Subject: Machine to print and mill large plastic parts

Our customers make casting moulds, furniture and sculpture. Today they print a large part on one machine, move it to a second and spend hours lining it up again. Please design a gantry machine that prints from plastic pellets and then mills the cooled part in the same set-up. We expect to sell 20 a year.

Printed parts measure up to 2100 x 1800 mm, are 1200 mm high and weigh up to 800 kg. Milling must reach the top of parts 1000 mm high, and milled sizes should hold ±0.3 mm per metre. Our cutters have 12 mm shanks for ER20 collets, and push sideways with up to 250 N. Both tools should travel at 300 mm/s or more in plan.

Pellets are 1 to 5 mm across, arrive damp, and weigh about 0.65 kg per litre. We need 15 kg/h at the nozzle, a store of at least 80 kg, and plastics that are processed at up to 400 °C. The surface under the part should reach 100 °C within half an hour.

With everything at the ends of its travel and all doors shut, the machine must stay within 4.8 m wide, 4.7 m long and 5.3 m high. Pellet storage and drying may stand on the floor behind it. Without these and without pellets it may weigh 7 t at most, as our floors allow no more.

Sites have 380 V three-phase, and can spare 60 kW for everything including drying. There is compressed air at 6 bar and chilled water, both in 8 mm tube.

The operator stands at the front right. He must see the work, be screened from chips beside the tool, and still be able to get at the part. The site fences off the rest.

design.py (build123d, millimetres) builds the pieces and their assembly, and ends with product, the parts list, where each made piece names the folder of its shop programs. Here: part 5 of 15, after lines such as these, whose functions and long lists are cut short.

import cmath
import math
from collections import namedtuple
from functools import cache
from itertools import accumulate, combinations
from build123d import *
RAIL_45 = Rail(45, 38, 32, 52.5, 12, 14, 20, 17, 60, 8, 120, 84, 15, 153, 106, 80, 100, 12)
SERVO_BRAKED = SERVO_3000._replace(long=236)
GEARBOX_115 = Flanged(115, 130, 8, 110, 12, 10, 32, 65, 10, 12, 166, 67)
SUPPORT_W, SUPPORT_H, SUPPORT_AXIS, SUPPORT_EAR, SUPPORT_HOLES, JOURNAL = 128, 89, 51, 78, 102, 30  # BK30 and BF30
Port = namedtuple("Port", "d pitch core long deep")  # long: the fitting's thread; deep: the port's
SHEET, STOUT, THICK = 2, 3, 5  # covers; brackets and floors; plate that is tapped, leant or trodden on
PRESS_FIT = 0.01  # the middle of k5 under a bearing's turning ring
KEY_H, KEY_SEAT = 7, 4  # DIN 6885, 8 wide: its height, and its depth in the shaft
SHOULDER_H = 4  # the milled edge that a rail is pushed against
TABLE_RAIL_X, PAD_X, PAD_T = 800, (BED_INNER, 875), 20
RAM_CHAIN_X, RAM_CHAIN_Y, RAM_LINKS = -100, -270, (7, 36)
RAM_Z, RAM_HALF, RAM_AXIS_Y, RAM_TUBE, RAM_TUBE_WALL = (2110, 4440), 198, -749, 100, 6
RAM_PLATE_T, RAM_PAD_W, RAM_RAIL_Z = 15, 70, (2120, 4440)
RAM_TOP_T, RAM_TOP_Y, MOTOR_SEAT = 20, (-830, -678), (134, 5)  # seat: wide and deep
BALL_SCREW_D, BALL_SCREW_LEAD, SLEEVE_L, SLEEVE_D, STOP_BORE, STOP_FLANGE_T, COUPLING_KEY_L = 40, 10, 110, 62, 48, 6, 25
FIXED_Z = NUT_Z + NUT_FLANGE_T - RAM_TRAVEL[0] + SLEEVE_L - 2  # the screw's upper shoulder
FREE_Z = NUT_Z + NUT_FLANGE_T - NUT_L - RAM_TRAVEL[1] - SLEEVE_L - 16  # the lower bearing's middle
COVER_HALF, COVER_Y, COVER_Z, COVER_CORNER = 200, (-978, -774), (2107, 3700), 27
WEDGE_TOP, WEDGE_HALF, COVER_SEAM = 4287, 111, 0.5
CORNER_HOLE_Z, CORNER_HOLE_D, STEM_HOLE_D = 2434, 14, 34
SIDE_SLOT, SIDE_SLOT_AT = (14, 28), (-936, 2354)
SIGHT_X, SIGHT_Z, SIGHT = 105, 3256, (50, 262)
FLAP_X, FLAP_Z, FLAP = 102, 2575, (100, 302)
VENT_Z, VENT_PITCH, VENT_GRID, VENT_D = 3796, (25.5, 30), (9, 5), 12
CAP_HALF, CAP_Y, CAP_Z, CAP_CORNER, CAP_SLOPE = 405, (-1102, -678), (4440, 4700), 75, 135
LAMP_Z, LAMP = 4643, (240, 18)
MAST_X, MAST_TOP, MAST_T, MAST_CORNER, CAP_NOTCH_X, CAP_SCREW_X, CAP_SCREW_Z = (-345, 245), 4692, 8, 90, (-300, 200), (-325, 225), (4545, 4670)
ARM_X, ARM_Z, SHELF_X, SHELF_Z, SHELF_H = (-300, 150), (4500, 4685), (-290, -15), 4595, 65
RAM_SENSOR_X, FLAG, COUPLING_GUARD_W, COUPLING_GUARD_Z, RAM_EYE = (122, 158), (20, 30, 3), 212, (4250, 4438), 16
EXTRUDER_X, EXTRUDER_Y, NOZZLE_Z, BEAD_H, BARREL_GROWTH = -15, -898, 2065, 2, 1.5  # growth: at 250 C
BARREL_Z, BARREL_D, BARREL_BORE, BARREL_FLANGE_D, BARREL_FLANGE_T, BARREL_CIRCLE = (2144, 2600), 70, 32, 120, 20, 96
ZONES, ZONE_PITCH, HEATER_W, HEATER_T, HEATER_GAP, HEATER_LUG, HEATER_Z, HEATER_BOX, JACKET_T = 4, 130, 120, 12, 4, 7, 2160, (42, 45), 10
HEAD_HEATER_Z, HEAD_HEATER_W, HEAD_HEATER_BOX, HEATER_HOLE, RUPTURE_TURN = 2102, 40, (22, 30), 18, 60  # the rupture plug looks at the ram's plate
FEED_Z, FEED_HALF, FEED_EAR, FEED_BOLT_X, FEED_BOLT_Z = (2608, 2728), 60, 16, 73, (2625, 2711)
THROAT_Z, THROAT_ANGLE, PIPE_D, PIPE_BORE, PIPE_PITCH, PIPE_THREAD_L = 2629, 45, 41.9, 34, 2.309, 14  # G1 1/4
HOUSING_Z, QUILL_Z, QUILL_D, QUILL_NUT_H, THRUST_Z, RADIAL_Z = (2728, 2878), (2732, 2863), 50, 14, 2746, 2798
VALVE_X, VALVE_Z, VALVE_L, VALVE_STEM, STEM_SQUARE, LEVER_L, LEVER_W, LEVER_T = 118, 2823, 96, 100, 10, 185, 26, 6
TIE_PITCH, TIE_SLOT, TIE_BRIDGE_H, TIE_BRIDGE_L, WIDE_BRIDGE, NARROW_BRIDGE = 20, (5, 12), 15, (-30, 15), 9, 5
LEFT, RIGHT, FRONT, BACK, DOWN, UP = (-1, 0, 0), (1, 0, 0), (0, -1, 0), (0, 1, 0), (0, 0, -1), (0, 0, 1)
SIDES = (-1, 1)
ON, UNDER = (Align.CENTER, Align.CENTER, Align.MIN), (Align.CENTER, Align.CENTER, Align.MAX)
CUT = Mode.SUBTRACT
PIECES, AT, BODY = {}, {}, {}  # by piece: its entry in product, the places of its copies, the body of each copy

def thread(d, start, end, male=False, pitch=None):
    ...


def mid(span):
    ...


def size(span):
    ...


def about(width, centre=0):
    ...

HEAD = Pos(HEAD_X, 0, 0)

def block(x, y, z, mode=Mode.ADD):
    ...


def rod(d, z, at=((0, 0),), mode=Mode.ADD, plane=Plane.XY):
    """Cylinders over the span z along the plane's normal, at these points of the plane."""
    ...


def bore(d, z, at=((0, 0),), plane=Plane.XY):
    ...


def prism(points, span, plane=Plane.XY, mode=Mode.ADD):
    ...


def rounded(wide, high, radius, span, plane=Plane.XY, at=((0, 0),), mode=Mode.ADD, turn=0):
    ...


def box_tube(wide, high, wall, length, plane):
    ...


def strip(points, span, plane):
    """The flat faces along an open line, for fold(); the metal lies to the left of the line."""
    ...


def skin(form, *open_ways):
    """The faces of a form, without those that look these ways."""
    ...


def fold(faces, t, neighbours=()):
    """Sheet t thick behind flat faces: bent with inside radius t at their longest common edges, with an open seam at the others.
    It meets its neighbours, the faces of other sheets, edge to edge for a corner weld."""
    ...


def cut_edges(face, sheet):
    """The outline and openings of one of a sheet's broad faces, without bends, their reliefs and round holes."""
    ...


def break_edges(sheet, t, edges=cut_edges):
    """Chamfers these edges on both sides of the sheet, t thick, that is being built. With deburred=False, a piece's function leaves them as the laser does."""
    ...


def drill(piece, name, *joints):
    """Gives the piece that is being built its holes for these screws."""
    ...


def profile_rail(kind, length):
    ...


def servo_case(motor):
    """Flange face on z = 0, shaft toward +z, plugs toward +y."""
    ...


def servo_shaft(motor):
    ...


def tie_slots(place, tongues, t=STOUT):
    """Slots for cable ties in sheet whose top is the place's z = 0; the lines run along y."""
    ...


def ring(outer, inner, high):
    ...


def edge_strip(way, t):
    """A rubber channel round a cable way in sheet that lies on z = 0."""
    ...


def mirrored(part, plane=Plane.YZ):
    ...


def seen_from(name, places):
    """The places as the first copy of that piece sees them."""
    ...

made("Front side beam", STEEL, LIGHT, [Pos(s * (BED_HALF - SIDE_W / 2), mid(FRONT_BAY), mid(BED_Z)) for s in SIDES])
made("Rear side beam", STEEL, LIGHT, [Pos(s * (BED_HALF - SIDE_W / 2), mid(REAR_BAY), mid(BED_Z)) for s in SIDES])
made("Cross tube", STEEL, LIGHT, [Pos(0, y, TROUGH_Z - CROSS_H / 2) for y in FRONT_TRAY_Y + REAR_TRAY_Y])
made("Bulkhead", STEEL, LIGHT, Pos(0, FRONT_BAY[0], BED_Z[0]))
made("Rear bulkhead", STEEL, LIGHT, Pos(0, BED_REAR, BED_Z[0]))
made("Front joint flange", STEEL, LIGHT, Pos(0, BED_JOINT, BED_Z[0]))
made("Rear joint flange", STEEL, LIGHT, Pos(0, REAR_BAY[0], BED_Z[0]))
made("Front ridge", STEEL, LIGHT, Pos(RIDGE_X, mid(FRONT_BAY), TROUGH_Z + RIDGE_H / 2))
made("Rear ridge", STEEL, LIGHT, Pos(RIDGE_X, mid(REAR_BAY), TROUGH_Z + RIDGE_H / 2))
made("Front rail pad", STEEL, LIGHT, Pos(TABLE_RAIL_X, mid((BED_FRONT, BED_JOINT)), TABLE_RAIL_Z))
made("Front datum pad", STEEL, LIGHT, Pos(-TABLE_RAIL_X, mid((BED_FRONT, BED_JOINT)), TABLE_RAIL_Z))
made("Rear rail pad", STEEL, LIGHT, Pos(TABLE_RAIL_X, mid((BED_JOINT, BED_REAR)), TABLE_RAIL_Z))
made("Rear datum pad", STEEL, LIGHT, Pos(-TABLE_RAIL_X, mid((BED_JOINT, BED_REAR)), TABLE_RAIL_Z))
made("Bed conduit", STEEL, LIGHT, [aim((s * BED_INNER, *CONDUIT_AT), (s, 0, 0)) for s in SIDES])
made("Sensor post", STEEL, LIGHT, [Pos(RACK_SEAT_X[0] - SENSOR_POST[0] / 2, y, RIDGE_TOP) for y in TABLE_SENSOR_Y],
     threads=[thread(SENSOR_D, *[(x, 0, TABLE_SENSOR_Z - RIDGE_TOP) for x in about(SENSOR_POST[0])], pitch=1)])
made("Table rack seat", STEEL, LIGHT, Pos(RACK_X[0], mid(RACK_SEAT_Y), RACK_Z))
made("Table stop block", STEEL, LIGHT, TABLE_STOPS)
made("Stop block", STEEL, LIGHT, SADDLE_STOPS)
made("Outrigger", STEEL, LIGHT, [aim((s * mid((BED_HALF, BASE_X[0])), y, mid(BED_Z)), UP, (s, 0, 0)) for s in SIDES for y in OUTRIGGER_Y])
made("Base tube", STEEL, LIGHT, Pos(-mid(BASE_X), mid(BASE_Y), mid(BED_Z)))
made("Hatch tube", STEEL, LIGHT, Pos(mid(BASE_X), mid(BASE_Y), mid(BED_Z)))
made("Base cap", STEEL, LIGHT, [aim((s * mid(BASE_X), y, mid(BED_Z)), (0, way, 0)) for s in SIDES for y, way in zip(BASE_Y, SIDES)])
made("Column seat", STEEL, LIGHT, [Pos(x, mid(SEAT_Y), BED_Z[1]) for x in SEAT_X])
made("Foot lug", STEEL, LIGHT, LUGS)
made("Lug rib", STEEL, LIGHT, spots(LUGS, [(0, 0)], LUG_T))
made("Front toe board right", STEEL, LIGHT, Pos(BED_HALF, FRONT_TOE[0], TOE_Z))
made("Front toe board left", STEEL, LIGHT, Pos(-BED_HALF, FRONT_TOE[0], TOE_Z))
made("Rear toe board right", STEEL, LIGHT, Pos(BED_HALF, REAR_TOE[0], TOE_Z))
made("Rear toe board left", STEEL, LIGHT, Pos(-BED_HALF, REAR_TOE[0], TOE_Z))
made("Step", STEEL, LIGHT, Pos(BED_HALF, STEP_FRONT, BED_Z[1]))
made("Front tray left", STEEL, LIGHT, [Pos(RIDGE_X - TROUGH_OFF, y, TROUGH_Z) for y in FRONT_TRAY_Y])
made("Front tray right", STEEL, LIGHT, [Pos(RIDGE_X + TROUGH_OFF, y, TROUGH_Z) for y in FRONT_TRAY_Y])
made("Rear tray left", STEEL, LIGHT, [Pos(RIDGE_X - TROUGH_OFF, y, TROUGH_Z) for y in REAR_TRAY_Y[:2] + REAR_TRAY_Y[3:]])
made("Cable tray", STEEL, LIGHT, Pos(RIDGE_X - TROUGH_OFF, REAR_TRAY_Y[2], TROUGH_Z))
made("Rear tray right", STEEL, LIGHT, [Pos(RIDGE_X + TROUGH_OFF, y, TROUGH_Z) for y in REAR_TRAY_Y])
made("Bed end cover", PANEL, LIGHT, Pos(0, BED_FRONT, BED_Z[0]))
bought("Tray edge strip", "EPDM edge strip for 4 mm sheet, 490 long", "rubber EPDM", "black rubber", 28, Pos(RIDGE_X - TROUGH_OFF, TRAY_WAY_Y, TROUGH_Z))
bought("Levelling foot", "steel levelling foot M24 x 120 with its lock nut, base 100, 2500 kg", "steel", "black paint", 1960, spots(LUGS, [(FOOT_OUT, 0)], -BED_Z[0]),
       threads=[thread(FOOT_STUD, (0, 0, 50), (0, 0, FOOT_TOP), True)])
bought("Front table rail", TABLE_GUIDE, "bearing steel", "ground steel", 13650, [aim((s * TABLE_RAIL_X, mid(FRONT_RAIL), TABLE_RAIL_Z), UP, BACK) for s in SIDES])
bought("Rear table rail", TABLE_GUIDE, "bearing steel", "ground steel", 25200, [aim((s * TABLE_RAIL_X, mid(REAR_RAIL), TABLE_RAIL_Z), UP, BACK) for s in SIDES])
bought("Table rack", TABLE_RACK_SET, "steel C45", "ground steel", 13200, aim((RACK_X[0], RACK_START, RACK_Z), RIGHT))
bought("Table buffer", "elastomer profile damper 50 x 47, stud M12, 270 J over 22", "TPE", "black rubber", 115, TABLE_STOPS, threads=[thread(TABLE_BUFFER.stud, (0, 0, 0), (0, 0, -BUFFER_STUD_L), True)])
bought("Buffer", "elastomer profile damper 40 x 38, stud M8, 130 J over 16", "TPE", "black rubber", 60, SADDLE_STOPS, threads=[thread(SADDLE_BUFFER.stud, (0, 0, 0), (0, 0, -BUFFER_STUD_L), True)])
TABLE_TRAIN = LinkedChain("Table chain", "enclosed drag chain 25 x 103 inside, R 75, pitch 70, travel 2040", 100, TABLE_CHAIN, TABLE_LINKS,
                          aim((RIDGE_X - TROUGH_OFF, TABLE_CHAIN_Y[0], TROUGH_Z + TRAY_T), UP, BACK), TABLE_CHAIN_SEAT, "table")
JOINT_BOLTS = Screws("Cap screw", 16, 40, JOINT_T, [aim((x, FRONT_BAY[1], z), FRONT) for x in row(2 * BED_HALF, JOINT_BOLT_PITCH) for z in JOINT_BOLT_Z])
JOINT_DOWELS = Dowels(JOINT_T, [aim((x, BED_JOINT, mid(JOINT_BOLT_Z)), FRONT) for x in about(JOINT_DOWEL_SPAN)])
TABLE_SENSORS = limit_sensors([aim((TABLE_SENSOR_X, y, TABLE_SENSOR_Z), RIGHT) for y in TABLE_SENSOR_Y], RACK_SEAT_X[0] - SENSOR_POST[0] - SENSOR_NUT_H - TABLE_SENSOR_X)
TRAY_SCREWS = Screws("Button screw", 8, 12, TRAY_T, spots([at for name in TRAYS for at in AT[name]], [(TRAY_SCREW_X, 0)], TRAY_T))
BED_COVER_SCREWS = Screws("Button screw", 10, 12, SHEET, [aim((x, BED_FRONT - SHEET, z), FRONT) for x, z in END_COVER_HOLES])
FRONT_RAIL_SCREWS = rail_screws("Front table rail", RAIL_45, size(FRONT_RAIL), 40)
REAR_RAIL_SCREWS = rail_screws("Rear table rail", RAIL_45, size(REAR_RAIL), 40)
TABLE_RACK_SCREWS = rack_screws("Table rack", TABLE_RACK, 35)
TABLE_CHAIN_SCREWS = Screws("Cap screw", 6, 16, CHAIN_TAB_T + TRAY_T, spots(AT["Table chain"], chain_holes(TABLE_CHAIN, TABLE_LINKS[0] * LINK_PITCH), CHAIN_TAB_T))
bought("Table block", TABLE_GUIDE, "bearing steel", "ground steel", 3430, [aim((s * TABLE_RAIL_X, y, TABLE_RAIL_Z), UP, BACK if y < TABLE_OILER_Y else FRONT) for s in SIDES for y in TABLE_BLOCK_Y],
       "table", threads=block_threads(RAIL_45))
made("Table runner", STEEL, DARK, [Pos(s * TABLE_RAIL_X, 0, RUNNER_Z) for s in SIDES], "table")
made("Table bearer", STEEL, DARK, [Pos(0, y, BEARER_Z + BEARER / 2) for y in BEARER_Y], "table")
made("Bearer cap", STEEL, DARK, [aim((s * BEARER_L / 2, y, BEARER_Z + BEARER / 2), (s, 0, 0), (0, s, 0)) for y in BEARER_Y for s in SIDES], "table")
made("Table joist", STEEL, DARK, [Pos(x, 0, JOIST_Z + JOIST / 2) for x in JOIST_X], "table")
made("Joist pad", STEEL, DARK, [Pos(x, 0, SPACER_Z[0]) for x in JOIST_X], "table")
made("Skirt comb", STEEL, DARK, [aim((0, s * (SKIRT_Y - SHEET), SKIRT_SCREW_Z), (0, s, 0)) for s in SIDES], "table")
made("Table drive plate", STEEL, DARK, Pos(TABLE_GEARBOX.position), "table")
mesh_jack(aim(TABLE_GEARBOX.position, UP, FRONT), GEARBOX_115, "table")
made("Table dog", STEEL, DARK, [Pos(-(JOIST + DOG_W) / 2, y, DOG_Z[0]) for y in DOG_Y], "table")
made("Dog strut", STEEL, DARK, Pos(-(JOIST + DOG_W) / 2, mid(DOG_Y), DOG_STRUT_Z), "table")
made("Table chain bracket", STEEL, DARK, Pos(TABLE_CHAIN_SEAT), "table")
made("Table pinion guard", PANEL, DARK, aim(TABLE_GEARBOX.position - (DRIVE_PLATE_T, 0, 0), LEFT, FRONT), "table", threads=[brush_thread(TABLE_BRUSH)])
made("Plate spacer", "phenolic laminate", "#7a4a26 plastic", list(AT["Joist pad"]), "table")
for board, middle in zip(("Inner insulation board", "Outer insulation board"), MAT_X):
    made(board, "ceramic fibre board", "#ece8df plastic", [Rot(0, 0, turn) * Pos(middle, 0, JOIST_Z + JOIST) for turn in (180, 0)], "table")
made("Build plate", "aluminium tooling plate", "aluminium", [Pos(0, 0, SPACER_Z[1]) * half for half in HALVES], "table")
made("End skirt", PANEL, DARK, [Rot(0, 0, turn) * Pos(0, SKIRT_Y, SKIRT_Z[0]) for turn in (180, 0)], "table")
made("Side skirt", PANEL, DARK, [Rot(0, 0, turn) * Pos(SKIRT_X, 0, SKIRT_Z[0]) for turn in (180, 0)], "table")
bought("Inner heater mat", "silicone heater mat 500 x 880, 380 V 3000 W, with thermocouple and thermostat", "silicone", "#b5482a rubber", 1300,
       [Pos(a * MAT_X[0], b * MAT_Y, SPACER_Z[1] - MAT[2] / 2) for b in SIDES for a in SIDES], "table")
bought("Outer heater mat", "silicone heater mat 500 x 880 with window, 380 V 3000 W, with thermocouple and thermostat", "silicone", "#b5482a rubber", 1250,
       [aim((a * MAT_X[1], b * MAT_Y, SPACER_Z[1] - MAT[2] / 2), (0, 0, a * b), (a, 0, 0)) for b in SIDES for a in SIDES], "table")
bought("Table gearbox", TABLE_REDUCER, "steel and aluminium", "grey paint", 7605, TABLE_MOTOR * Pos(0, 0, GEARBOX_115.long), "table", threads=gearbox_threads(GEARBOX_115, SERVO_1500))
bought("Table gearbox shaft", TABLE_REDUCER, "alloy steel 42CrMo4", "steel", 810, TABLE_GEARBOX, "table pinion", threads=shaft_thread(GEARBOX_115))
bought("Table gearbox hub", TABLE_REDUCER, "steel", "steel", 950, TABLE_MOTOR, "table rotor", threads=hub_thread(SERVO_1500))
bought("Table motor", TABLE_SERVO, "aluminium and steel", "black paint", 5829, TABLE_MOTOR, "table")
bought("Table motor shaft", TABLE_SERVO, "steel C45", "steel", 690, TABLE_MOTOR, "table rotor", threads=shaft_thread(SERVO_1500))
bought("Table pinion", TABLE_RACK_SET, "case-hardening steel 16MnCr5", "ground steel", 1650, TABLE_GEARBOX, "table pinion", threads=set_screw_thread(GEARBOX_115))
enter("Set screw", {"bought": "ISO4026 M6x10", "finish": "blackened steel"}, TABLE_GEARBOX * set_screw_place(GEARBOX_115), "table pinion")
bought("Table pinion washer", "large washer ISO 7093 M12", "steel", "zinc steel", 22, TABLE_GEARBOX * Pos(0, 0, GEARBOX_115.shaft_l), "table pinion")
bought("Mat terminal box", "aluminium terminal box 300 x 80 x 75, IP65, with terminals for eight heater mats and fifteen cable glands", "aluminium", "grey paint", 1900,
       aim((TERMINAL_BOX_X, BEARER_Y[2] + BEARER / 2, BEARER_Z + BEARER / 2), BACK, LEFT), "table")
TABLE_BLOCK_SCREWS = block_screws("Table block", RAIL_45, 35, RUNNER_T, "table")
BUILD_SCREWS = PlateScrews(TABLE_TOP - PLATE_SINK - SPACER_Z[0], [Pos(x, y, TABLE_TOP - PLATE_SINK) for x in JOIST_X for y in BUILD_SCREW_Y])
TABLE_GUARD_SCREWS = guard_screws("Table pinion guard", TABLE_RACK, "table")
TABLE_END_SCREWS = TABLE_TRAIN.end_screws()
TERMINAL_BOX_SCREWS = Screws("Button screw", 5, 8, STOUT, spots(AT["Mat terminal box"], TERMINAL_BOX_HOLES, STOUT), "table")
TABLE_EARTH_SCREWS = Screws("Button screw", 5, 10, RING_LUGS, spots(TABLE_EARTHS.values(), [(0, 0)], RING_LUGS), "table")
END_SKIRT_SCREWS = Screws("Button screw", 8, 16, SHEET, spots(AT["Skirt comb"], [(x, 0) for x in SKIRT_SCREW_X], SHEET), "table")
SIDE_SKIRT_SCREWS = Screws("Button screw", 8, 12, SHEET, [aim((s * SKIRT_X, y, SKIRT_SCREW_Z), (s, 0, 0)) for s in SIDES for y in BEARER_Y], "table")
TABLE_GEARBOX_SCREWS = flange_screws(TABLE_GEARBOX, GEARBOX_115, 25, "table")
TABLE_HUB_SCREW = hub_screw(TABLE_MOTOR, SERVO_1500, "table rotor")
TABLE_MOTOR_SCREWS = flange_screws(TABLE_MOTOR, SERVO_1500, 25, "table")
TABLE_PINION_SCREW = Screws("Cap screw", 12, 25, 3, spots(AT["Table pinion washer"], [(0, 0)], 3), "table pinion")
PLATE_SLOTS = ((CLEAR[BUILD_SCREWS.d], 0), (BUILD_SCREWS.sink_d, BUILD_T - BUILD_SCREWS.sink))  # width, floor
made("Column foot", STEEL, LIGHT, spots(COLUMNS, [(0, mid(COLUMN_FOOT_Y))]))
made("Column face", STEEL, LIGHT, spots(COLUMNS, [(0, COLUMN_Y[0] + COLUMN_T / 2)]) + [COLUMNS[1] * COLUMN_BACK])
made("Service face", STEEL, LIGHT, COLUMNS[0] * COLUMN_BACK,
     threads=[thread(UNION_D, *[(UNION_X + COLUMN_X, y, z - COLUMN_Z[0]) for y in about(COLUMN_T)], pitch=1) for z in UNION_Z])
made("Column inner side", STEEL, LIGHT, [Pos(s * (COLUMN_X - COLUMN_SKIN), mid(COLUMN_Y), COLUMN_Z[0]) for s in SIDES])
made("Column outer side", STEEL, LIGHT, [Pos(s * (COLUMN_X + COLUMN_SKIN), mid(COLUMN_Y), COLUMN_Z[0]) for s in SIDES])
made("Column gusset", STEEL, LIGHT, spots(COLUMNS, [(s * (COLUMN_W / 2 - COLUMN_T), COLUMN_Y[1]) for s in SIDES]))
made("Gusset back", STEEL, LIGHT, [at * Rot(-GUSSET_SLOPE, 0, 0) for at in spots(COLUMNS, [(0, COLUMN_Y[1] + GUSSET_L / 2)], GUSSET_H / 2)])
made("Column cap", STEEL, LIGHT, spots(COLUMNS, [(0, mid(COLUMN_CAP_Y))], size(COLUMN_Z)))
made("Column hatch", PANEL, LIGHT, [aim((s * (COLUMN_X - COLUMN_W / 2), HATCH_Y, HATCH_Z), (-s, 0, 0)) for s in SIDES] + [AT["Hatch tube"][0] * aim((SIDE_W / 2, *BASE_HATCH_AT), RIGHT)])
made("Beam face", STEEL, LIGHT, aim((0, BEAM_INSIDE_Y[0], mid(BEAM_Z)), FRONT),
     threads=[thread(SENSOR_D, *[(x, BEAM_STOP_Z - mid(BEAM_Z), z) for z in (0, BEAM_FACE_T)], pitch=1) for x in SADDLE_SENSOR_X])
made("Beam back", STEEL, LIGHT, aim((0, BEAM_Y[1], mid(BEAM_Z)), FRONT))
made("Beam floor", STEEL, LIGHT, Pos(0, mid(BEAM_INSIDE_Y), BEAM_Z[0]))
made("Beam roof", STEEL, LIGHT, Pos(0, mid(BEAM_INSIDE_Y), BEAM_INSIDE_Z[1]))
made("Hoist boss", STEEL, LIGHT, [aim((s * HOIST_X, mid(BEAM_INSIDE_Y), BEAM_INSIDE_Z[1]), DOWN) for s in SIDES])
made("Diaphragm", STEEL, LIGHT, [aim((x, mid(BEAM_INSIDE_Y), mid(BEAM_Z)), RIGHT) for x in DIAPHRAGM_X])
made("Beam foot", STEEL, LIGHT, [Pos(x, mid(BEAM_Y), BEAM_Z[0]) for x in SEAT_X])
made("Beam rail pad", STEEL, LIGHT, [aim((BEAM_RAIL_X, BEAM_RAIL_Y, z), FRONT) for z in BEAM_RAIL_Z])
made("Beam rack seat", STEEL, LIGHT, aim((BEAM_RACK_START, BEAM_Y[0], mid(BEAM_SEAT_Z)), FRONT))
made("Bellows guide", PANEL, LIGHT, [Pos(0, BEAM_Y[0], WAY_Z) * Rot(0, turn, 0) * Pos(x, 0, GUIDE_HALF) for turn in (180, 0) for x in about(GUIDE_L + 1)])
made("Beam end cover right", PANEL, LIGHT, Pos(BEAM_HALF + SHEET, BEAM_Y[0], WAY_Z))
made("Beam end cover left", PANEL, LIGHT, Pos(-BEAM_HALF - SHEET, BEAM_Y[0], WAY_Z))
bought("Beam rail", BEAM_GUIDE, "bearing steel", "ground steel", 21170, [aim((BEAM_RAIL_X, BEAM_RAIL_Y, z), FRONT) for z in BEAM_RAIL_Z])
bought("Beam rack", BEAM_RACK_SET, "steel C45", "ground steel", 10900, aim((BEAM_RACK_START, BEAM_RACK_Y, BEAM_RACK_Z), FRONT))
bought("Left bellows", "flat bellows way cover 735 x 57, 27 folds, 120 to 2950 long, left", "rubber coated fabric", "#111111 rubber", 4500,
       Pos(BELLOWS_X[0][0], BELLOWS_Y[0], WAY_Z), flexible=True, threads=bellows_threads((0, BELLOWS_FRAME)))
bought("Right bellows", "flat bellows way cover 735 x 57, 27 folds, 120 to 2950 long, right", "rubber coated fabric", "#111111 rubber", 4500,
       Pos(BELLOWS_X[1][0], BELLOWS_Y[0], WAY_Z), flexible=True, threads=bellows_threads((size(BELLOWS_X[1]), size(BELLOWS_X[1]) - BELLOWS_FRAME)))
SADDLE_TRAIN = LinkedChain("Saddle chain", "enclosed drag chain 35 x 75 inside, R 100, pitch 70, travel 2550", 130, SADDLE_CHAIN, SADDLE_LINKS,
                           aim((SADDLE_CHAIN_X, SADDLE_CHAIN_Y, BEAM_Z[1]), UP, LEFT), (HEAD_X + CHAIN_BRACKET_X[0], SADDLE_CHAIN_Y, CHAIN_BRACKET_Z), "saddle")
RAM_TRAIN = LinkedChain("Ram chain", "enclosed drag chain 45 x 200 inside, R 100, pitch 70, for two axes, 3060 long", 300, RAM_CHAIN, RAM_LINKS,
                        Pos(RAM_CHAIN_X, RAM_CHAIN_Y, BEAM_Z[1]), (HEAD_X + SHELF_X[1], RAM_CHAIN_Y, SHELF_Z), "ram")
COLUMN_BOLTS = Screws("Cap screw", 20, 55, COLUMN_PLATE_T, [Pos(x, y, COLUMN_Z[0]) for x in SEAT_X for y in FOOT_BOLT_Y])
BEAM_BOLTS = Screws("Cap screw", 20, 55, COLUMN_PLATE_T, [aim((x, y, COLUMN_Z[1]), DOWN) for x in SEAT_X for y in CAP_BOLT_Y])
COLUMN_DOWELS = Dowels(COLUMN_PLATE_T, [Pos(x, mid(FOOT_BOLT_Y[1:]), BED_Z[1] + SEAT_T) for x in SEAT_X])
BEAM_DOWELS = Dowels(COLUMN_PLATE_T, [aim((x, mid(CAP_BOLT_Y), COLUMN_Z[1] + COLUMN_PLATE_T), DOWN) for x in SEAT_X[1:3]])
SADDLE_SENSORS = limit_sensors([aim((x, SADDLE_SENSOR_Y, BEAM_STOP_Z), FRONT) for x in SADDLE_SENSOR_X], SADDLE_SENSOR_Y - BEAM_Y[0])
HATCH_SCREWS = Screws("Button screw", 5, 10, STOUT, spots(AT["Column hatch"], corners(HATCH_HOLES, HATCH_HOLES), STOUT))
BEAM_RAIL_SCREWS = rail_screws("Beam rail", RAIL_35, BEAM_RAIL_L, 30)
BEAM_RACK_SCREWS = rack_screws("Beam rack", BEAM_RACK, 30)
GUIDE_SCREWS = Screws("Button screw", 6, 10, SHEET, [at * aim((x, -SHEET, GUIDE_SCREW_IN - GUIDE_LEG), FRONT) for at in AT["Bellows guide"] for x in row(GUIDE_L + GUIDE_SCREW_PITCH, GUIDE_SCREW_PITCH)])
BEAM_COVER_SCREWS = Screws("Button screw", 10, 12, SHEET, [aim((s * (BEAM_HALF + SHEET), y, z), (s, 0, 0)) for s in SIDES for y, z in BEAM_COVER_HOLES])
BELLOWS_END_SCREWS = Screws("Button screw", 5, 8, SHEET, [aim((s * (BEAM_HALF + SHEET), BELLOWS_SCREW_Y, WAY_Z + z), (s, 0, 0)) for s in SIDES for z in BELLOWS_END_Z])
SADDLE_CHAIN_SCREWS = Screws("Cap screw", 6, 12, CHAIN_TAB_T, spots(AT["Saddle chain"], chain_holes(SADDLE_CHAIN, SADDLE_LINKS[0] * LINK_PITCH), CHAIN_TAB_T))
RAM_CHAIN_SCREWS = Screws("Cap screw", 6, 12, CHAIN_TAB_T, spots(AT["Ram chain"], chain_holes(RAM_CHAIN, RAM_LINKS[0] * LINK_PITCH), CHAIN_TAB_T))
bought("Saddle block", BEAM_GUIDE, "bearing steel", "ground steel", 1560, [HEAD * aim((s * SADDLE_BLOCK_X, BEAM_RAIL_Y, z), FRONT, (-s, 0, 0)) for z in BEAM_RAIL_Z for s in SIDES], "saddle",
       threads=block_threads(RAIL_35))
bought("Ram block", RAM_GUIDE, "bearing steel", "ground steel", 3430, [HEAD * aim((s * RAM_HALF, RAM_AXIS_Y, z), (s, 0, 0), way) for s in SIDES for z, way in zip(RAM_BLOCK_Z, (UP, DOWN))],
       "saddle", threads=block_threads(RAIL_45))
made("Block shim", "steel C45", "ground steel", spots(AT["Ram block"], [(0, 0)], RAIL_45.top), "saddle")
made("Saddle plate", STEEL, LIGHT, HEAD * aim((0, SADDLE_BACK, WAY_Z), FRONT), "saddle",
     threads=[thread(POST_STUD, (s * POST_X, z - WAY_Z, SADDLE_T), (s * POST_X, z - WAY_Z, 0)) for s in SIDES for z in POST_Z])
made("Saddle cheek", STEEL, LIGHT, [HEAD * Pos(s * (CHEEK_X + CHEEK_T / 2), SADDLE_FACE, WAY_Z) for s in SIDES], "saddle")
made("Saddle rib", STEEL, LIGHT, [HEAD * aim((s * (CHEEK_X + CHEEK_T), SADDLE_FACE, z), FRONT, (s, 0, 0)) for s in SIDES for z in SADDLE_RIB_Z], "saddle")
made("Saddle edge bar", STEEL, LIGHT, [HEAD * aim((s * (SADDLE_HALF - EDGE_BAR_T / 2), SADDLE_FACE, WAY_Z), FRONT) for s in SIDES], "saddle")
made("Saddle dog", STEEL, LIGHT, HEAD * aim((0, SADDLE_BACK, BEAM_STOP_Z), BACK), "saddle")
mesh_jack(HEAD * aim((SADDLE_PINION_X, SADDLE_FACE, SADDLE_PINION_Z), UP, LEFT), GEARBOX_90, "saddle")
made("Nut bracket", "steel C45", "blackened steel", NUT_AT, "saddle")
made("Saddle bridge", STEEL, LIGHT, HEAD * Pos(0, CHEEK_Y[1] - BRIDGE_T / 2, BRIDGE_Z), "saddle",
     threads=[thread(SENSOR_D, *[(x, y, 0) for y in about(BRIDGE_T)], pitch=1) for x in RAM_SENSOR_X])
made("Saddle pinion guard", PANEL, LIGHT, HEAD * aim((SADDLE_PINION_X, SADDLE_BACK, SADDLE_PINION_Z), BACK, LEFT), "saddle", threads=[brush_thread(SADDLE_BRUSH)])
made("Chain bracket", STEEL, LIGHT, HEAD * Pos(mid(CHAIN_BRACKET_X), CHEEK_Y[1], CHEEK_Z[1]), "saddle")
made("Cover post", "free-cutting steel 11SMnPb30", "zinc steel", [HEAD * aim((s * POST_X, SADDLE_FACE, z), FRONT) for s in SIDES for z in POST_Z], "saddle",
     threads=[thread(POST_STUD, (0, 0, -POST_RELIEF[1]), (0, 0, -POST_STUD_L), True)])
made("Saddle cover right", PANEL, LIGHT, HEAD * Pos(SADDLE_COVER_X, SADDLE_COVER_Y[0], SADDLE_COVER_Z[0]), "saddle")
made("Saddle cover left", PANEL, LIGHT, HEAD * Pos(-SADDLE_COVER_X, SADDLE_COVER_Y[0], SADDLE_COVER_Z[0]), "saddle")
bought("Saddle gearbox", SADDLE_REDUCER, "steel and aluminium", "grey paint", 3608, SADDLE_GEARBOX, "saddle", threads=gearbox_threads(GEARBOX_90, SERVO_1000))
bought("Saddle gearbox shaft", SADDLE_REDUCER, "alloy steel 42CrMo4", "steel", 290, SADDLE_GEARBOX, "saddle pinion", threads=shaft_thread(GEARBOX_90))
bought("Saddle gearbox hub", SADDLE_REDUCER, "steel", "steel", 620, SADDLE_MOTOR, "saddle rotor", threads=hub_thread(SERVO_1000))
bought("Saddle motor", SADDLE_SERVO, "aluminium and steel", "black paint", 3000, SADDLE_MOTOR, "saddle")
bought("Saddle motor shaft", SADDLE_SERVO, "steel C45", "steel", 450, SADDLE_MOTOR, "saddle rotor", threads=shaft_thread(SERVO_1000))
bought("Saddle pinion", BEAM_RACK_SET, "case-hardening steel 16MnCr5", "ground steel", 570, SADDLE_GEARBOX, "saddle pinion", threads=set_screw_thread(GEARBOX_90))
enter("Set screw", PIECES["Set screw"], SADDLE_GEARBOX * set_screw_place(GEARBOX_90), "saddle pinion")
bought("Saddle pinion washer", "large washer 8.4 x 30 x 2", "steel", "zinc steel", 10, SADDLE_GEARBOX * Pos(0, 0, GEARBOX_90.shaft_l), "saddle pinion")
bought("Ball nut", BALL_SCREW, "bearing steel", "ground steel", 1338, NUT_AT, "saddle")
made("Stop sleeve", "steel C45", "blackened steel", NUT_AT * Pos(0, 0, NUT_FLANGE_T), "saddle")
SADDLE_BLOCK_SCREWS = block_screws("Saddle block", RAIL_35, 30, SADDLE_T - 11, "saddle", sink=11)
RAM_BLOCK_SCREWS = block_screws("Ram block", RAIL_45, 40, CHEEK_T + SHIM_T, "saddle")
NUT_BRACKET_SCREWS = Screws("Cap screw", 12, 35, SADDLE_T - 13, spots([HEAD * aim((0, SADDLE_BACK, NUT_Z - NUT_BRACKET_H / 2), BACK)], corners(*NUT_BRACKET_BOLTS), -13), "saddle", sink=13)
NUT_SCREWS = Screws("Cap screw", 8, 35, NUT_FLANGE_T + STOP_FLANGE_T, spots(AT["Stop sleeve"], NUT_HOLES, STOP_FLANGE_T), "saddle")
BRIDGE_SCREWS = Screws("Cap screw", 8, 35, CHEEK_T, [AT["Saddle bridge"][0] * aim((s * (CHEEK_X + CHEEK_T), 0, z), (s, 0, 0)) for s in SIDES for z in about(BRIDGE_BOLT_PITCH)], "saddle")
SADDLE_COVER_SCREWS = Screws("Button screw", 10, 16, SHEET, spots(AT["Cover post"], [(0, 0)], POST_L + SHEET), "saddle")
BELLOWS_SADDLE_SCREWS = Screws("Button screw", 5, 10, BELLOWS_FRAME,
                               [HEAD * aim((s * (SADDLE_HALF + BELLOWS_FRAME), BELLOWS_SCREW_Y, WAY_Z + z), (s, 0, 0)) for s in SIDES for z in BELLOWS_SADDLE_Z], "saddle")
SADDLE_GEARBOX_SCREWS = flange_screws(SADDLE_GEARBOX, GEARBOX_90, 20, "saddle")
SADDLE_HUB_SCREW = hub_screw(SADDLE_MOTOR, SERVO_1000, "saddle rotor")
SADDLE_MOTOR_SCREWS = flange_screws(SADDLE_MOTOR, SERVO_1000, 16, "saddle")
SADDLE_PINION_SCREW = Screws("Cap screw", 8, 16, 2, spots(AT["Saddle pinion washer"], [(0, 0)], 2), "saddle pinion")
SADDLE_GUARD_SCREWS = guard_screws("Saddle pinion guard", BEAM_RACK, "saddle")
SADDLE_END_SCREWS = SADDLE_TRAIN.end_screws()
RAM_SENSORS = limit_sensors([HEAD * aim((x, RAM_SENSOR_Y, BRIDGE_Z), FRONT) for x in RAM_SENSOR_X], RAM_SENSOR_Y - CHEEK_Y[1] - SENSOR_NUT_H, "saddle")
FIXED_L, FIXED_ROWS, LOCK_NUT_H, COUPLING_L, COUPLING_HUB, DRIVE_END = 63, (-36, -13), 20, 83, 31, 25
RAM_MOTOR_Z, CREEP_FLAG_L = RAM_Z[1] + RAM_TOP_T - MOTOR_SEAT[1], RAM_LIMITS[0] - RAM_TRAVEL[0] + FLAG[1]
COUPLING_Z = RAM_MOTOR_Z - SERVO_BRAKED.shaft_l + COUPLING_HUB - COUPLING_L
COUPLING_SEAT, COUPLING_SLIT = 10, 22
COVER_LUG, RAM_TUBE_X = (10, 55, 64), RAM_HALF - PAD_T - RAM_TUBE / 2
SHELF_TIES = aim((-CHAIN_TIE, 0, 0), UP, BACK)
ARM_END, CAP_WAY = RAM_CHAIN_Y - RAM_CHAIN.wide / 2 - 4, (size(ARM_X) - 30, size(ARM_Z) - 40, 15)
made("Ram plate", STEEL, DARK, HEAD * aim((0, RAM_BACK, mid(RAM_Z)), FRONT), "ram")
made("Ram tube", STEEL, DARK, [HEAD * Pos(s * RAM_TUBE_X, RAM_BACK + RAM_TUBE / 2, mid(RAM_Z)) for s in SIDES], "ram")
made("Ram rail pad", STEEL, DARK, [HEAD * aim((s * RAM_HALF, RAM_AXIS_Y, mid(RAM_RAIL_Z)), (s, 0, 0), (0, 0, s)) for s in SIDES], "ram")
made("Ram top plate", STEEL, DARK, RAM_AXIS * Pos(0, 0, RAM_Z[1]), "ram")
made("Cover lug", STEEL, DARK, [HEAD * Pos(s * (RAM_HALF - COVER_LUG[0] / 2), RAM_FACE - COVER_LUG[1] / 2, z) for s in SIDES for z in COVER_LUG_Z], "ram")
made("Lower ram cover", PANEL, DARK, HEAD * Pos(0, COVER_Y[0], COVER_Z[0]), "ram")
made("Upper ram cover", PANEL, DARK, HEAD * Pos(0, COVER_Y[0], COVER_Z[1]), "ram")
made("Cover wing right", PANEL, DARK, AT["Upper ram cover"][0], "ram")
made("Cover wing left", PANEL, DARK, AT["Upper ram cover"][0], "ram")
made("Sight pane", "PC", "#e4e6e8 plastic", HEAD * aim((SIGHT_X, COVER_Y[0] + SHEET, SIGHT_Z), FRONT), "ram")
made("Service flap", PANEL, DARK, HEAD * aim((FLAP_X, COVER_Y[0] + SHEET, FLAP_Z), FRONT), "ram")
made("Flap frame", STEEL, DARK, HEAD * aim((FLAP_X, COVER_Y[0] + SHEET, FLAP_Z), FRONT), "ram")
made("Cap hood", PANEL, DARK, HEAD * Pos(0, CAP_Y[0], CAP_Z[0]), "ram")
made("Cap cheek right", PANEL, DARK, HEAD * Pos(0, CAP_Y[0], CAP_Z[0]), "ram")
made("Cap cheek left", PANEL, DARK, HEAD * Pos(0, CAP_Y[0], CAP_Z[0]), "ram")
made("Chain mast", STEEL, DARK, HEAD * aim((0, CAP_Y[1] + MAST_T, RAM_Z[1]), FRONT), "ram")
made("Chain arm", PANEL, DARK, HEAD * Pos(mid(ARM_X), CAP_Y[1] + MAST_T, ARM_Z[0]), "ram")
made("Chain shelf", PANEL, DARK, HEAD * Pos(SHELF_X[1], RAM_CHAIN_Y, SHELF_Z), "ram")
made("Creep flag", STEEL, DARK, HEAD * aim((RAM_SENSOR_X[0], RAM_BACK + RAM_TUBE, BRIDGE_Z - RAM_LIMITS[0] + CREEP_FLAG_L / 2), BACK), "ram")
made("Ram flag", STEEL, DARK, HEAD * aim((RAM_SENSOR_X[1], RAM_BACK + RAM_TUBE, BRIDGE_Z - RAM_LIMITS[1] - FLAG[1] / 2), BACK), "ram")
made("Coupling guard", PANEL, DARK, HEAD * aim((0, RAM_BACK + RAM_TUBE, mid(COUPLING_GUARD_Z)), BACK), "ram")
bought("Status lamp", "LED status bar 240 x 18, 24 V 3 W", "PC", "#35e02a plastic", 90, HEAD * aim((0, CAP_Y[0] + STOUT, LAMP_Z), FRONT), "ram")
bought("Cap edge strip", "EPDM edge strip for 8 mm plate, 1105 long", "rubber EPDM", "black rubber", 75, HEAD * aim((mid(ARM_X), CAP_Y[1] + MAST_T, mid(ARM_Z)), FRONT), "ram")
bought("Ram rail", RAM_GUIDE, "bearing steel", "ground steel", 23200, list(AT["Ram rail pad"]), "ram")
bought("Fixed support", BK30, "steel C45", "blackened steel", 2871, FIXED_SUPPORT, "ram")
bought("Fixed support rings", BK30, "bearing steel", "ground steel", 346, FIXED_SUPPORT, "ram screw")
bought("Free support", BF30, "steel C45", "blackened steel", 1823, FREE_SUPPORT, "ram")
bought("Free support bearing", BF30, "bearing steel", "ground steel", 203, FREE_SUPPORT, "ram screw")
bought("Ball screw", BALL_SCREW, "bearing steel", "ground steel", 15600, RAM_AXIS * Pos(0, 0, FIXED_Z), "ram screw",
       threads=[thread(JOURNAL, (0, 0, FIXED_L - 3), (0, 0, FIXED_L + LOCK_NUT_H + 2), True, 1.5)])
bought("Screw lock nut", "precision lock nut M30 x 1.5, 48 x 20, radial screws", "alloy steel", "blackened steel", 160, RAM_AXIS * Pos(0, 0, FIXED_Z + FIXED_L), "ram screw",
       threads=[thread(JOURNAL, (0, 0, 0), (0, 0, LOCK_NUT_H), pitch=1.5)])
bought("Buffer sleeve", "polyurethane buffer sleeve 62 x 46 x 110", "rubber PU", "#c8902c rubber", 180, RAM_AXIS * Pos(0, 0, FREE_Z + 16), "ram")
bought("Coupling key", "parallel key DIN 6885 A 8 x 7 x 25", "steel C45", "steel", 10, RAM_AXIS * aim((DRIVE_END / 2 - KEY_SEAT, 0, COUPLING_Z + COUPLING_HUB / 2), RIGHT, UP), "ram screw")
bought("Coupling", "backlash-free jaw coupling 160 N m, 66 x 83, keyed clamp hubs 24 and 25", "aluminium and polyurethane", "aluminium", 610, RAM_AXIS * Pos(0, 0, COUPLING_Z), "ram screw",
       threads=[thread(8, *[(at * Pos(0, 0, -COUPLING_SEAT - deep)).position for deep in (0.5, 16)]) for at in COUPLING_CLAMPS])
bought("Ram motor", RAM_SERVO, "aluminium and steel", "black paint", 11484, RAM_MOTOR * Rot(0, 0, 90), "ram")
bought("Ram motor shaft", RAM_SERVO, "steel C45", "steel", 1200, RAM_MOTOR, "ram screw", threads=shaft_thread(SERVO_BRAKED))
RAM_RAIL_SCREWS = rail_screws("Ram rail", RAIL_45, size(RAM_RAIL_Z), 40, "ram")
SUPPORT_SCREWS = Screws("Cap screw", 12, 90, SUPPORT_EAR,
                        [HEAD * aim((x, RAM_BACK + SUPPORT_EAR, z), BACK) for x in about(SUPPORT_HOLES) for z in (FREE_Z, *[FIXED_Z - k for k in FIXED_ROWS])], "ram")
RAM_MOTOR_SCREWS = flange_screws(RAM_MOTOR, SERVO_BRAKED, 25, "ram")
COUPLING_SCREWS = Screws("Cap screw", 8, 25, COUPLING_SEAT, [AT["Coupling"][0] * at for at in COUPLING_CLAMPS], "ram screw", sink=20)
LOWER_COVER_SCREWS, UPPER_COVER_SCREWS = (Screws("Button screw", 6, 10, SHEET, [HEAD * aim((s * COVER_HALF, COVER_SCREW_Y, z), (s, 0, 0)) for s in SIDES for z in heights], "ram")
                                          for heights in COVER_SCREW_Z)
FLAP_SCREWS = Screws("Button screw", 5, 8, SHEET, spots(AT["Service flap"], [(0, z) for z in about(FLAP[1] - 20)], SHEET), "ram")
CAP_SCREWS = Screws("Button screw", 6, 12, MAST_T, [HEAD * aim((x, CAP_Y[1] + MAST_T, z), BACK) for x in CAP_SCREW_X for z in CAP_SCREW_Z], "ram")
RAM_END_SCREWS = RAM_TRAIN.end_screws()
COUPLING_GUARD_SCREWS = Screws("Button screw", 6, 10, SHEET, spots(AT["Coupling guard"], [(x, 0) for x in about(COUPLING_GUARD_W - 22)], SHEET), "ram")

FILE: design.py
def make_ram_tube():
    with BuildPart() as tube:
        box_tube(RAM_TUBE, RAM_TUBE, RAM_TUBE_WALL, size(RAM_Z), Plane.XY)
        drill(tube, "Ram tube", COUPLING_GUARD_SCREWS)
    return tube.part


def make_ram_rail_pad():  # rail bed 45, holes at half pitch for a roller rail
    with BuildPart() as pad:
        Box(size(RAM_RAIL_Z), RAM_PAD_W, PAD_T, align=UNDER)
        block(about(size(RAM_RAIL_Z)), (-RAM_PAD_W / 2, -RAIL_45.wide / 2), (0, SHOULDER_H))
        drill(pad, "Ram rail pad", RAM_RAIL_SCREWS)
    return pad.part


def make_ram_top_plate():  # takes a servo 130
    with BuildPart() as plate:
        block(about(2 * RAM_HALF - 2), [y - RAM_AXIS_Y for y in RAM_TOP_Y], (0, RAM_TOP_T))
        block(about(MOTOR_SEAT[0]), [y - RAM_AXIS_Y for y in RAM_TOP_Y], (RAM_TOP_T - MOTOR_SEAT[1], RAM_TOP_T), CUT)
        Hole(SERVO_BRAKED.spigot / 2)
        bore(RAM_EYE, (0, RAM_TOP_T), [(s * RAM_TUBE_X, 0) for s in SIDES])  # for eye bolts
        drill(plate, "Ram top plate", RAM_MOTOR_SCREWS)
    return plate.part


def make_cover_lug():
    with BuildPart() as lug:
        Box(*COVER_LUG)
        drill(lug, "Cover lug", LOWER_COVER_SCREWS, UPPER_COVER_SCREWS)
    return lug.part

def cover_plan(front=0):
    """The ram covers' section with square corners, from their front face backward."""
    return [(-COVER_HALF, front), (COVER_HALF, front), (COVER_HALF, size(COVER_Y)), (-COVER_HALF, size(COVER_Y))]


def make_lower_ram_cover(deburred=True):
    with BuildPart() as form:
        prism(cover_plan(), (0, size(COVER_Z) - COVER_SEAM))
        chamfer(form.edges().filter_by(Axis.Z).group_by(Axis.Y)[0], COVER_CORNER)
    with BuildPart() as cover:
        fold(skin(form, BACK, DOWN, UP), SHEET)
        rounded(*SIGHT, 3, (-SHEET, 0), Plane.XZ, [(SIGHT_X, SIGHT_Z - COVER_Z[0])], CUT)
        rounded(FLAP[0] + 4, FLAP[1] + 4, 5, (-SHEET, 0), Plane.XZ, [(FLAP_X, FLAP_Z - COVER_Z[0])], CUT)
        bore(STEM_HOLE_D, (-SHEET, 0), [(VALVE_X, VALVE_Z - COVER_Z[0])], Plane.XZ)
        bore(CORNER_HOLE_D, about(3 * SHEET), plane=Plane((COVER_HALF - COVER_CORNER / 2, COVER_CORNER / 2, CORNER_HOLE_Z - COVER_Z[0]), z_dir=(1, -1, 0)))
        rounded(*SIDE_SLOT, 2, (COVER_HALF - SHEET, COVER_HALF), Plane.YZ, [(SIDE_SLOT_AT[0] - COVER_Y[0], SIDE_SLOT_AT[1] - COVER_Z[0])], CUT)
        drill(cover, "Lower ram cover", LOWER_COVER_SCREWS)
        if deburred:
            break_edges(cover, SHEET)
    return cover.part


def upper_cover_faces():
    """It leans out to the cap's front as a wedge, between two facets. Gives the faces of its left wing, its front and its right wing."""
    out, flat, deep = CAP_Y[0] - COVER_Y[0], COVER_HALF - COVER_CORNER, size(COVER_Y)
    high, top = WEDGE_TOP - COVER_Z[1], CAP_Z[0] - COVER_SEAM - COVER_Z[1]
    with BuildPart() as form:
        prism([(0, 0), (deep, 0), (deep, top), (out, top), (out, high)], about(2 * COVER_HALF), Plane.YZ)
        for side in SIDES:
            split(bisect_by=Plane((side * flat, 0, 0), z_dir=(side, -1, (flat - WEDGE_HALF + out) / high)), keep=Keep.BOTTOM)
    return [[f for f in skin(form, BACK, DOWN, UP) if round(f.normal_at().X) == side] for side in (-1, 0, 1)]


def ends_and_vents(face, sheet):
    """The upper cover's free edges; its sides are welded to the wings and dressed."""
    return cut_edges(face, sheet).filter_by(Axis.X) + face.inner_wires().edges()


def make_upper_ram_cover(deburred=True):
    left, front, right = upper_cover_faces()
    slope = Plane((0, 0, 0), x_dir=RIGHT, z_dir=max(front, key=lambda f: f.area).normal_at())
    with BuildPart() as cover:
        fold(front, SHEET, left + right)
        with BuildSketch(slope):
            with Locations((0, VENT_Z - COVER_Z[1])):
                with GridLocations(*VENT_PITCH, *VENT_GRID):
                    Circle(VENT_D / 2)
        extrude(amount=5, both=True, mode=CUT)
        if deburred:
            break_edges(cover, SHEET, ends_and_vents)
    return cover.part


def make_cover_wing_right():
    """Facet and side of the upper cover, welded to its front along the crease and dressed."""
    _, front, right = upper_cover_faces()
    with BuildPart() as wing:
        fold(right, SHEET, front)
        drill(wing, "Cover wing right", UPPER_COVER_SCREWS)
    return wing.part


def make_cover_wing_left():
    return mirrored(make_cover_wing_right())


def make_sight_pane():
    with BuildPart() as pane:
        rounded(SIGHT[0] + 30, SIGHT[1] + 30, 5, (-3, 0))
    return pane.part


def make_service_flap(deburred=True):
    with BuildPart() as flap:
        rounded(*FLAP, 3, (0, SHEET))
        drill(flap, "Service flap", FLAP_SCREWS)
        if deburred:
            break_edges(flap, SHEET)
    return flap.part


def make_flap_frame():
    with BuildPart() as frame:
        rounded(FLAP[0] + 30, FLAP[1] + 30, 3, (-THICK, 0))
        rounded(FLAP[0] - 16, FLAP[1] - 40, 5, (-THICK, 0), mode=CUT)
        drill(frame, "Flap frame", FLAP_SCREWS)
    return frame.part


def cap_faces():
    deep, high, foot = size(CAP_Y), size(CAP_Z), CAP_HALF - CAP_SLOPE
    with BuildPart() as form:
        prism([(-foot, 0), (foot, 0), (CAP_HALF, CAP_SLOPE), (CAP_HALF, high), (-CAP_HALF, high), (-CAP_HALF, CAP_SLOPE)], (-deep, 0), Plane.XZ)
        for side in SIDES:
            split(bisect_by=Plane((side * CAP_HALF, CAP_CORNER, 0), z_dir=(side, -1, 0)), keep=Keep.BOTTOM)
    return form.faces()


def make_cap_hood(deburred=True):
    with BuildPart() as hood:
        fold([f for f in cap_faces() if abs(f.normal_at().X) < 0.01 and f.normal_at().Z > -0.5], STOUT)
        rounded(LAMP[0] + 0.5, LAMP[1] + 0.5, 8, (-STOUT, 0), Plane.XZ, [(0, LAMP_Z - CAP_Z[0])], CUT)
        block(CAP_NOTCH_X, (size(CAP_Y) - STOUT, size(CAP_Y)), (0, ARM_Z[1] - THICK - CAP_Z[0]), CUT)  # open below, so that it lifts off over the lines
        drill(hood, "Cap hood", CAP_SCREWS)
        if deburred:
            break_edges(hood, STOUT)
    return hood.part


def make_cap_edge_strip():
    return edge_strip(CAP_WAY, MAST_T)


def make_cap_cheek_right(deburred=True):
    """Corner, side, slope and floor, welded into the hood's open end and clear of its bends."""
    deep, high = size(CAP_Y), size(CAP_Z)
    limits = [((RAM_HALF + RAIL_45.high + 2, 0, 0), RIGHT), ((0, STOUT, 0), BACK), ((0, deep - STOUT, 0), FRONT), ((0, 0, high - STOUT), DOWN),
              ((0, STOUT, high - 2 * STOUT), (0, 1, -1)), ((0, deep - STOUT, high - 2 * STOUT), (0, -1, -1))]
    faces = [f for f in cap_faces() if f.normal_at().X > 0.01 or f.normal_at().Z < -0.99]
    for point, inward in limits:
        faces = [f.split(Plane(point, z_dir=inward)) for f in faces]
    with BuildPart() as cheek:
        fold(faces, STOUT)
        if deburred:
            break_edges(cheek, STOUT)
    return cheek.part


def make_cap_cheek_left(deburred=True):
    return mirrored(make_cap_cheek_right(deburred))


def make_chain_mast(deburred=True):
    """Welded to the ram's top plate once that is milled. It carries the chain's arm, and the cap hangs on it."""
    (left, right), high = MAST_X, MAST_TOP - RAM_Z[1]
    with BuildPart() as plate:
        prism([(left + MAST_CORNER, 0), (right, 0), (right, high), (left, high), (left, MAST_CORNER)], (0, MAST_T))
        rounded(*CAP_WAY, (0, MAST_T), at=[(mid(ARM_X), mid(ARM_Z) - RAM_Z[1])], mode=CUT)
        drill(plate, "Chain mast", CAP_SCREWS)
        if deburred:
            break_edges(plate, MAST_T)
    return plate.part


def make_chain_arm(deburred=True):
    reach = ARM_END - CAP_Y[1] - MAST_T
    with BuildPart() as form:
        block(about(size(ARM_X)), (0, reach), (0, size(ARM_Z)))
    with BuildPart() as arm:
        fold(skin(form, FRONT, UP), STOUT)
        block(about(size(ARM_X)), (reach - STOUT, reach), (SHELF_Z - ARM_Z[0], size(ARM_Z)), CUT)  # the lines come in over its end
        if deburred:
            break_edges(arm, STOUT)
    return arm.part


def make_chain_shelf(deburred=True):  # it carries the chain's end, and the lines are tied to it
    with BuildPart() as shelf:
        fold(strip([(0, -SHELF_H), (0, 0), (-size(SHELF_X), 0), (-size(SHELF_X), -SHELF_H)], about(2 * (RAM_CHAIN_Y - ARM_END)), Plane.XZ), STOUT)
        tie_slots(SHELF_TIES, WIDE_BRIDGE)
        drill(shelf, "Chain shelf", RAM_END_SCREWS)
        if deburred:
            break_edges(shelf, STOUT)
    return shelf.part


def make_creep_flag():
    """It covers the lower sensor all the way down to the stop. With the spindle up the ram creeps there at 20 mm/s;
    with the spindle down the ram runs at 100 mm/s at most, and stops within 3.5 of the flag's edge."""
    with BuildPart() as flag:
        Box(FLAG[0], CREEP_FLAG_L, FLAG[2], align=ON)
    return flag.part


def make_ram_flag():
    with BuildPart() as flag:
        Box(*FLAG, align=ON)
    return flag.part


def make_coupling_guard():
    with BuildPart() as guard:
        rounded(COUPLING_GUARD_W, size(COUPLING_GUARD_Z), 6, (0, SHEET))
        drill(guard, "Coupling guard", COUPLING_GUARD_SCREWS)
    return guard.part


def make_status_lamp():
    with BuildPart() as lamp:
        rounded(LAMP[0] + 24, LAMP[1] + 20, 3, (-10, 0))
        rounded(*LAMP, 8, (0, STOUT + 2))
    return lamp.part


def make_ram_rail():
    return profile_rail(RAIL_45, size(RAM_RAIL_Z))


def support_block(span, rows):
    block(about(SUPPORT_W), (-SUPPORT_AXIS, SUPPORT_EAR - SUPPORT_AXIS), span)
    block(about(76), (-SUPPORT_AXIS, SUPPORT_H - SUPPORT_AXIS), span)
    bore(14, about(2 * SUPPORT_H), [(x, z) for x in about(SUPPORT_HOLES) for z in rows], Plane.XZ)


def make_fixed_support():
    with BuildPart() as housing:
        support_block((-47, -2), FIXED_ROWS)
        block(about(74), about(74), (2 - FIXED_L, -47))  # cover
        Hole(22.55)
    return housing.part


def make_fixed_support_rings():
    with BuildPart() as rings:
        rod(45, (-FIXED_L, 0))
        Hole(JOURNAL / 2)
    return rings.part


def make_free_support():
    with BuildPart() as housing:
        support_block(about(32), [0])
        Hole(31.03)
    return housing.part


def make_free_support_bearing():
    with BuildPart() as bearing:
        Cylinder(31, 16)
        Hole(JOURNAL / 2)
    return bearing.part

def make_ball_screw():  # its ball track is left plain
    low = FREE_Z - FIXED_Z
    with BuildPart() as screw:
        rod(BALL_SCREW_D, (low + 8, 0))
        rod(JOURNAL + PRESS_FIT, (low - 13, 0))
        rod(JOURNAL, (0, FIXED_L + LOCK_NUT_H + 2))
        rod(DRIVE_END, (0, COUPLING_Z + COUPLING_HUB - FIXED_Z))
        with BuildSketch(Plane(seen_from("Ball screw", AT["Coupling key"])[0])):
            SlotOverall(COUPLING_KEY_L, KEYWAY_W)
        extrude(amount=KEY_H, mode=CUT)
    return screw.part


def make_coupling_key():
    return parallel_key(COUPLING_KEY_L)


def make_screw_lock_nut():
    return ring(48, JOURNAL, LOCK_NUT_H)


def make_buffer_sleeve():
    return ring(SLEEVE_D, 46, SLEEVE_L)


def make_coupling():  # its claws still carry the ram if the spider between them fails; claws and spider are one ring here
    with BuildPart() as coupling:
        rod(66, (0, COUPLING_HUB))
        rod(64, (0, COUPLING_L))
        rod(66, (COUPLING_L - COUPLING_HUB, COUPLING_L))
        Hole(SERVO_BRAKED.shaft / 2)
        bore(DRIVE_END, (0, COUPLING_HUB))
        bore(34, (COUPLING_HUB, COUPLING_L - COUPLING_HUB))
        for slit in ((0, COUPLING_SLIT), (COUPLING_L - COUPLING_SLIT, COUPLING_L)):
            block((-33, 0), about(1), slit, CUT)
        for shaft, hub in ((DRIVE_END, (0, COUPLING_HUB)), (SERVO_BRAKED.shaft, (COUPLING_L - COUPLING_HUB, COUPLING_L))):
            block((0, shaft / 2 + 3.3), about(SERVO_BRAKED.key), hub, CUT)
        drill(coupling, "Coupling", COUPLING_SCREWS)
    return coupling.part


def make_ram_motor():
    return servo_case(SERVO_BRAKED)


def make_ram_motor_shaft():
    return servo_shaft(SERVO_BRAKED)


# ---------------------------------------------------------------- Extruder and its feed
def on_extruder(z):
    return HEAD * Pos(EXTRUDER_X, EXTRUDER_Y, z)


def heater_thread(clamp):
    return [thread(5, *[(clamp * Pos(0, 0, -deep)).position for deep in (HEATER_LUG + HEATER_GAP, 2 * HEATER_LUG + HEATER_GAP)])]


def on_feed(z):
    return HEAD * Pos(VALVE_X, EXTRUDER_Y, z)


EXTRUDER_GEARBOX = on_extruder(HOUSING_Z[1]) * Rot(0, 180, 0)
EXTRUDER_MOTOR = EXTRUDER_GEARBOX * Pos(0, 0, -GEARBOX_115.long) * Rot(0, 0, -90)
THROAT = Pos(0, 0, THROAT_Z - FEED_Z[0]) * Rot(0, 90 - THROAT_ANGLE, 0)  # in the feed housing, z up the chute
CHUTE = (58, (VALVE_X - EXTRUDER_X) / math.cos(math.radians(THROAT_ANGLE)))
MITRE, ELBOW_Z = (90 - THROAT_ANGLE) / 2, THROAT_Z + CHUTE[1] * math.sin(math.radians(THROAT_ANGLE))
NIPPLE_L, OUTLET_Z = VALVE_Z - VALVE_L / 2 + PIPE_THREAD_L - ELBOW_Z, VALVE_Z + VALVE_L / 2 - PIPE_THREAD_L
BAND_Z = [HEATER_Z + k * ZONE_PITCH for k in range(ZONES - 1)]
PROBE_Z = [HEAD_HEATER_Z + HEAD_HEATER_W / 2, *[z + HEATER_W / 2 for z in BAND_Z]]  # each in the middle of its own heater; the first in the head
PROBE_SEAT, PROBE_L, HOUSING_FOOT, HOUSING_HEAD, QUILL_WEB, KEY_Z, SCREW_KEY = BARREL_D / 2 - 1, 14, 15, 20, (60, 68), (8, 53), 8
PROBE_PORT, PROBE_SPOT, PROBE_WELL = Port(10, 1, 9, 7, 10), 16, 5
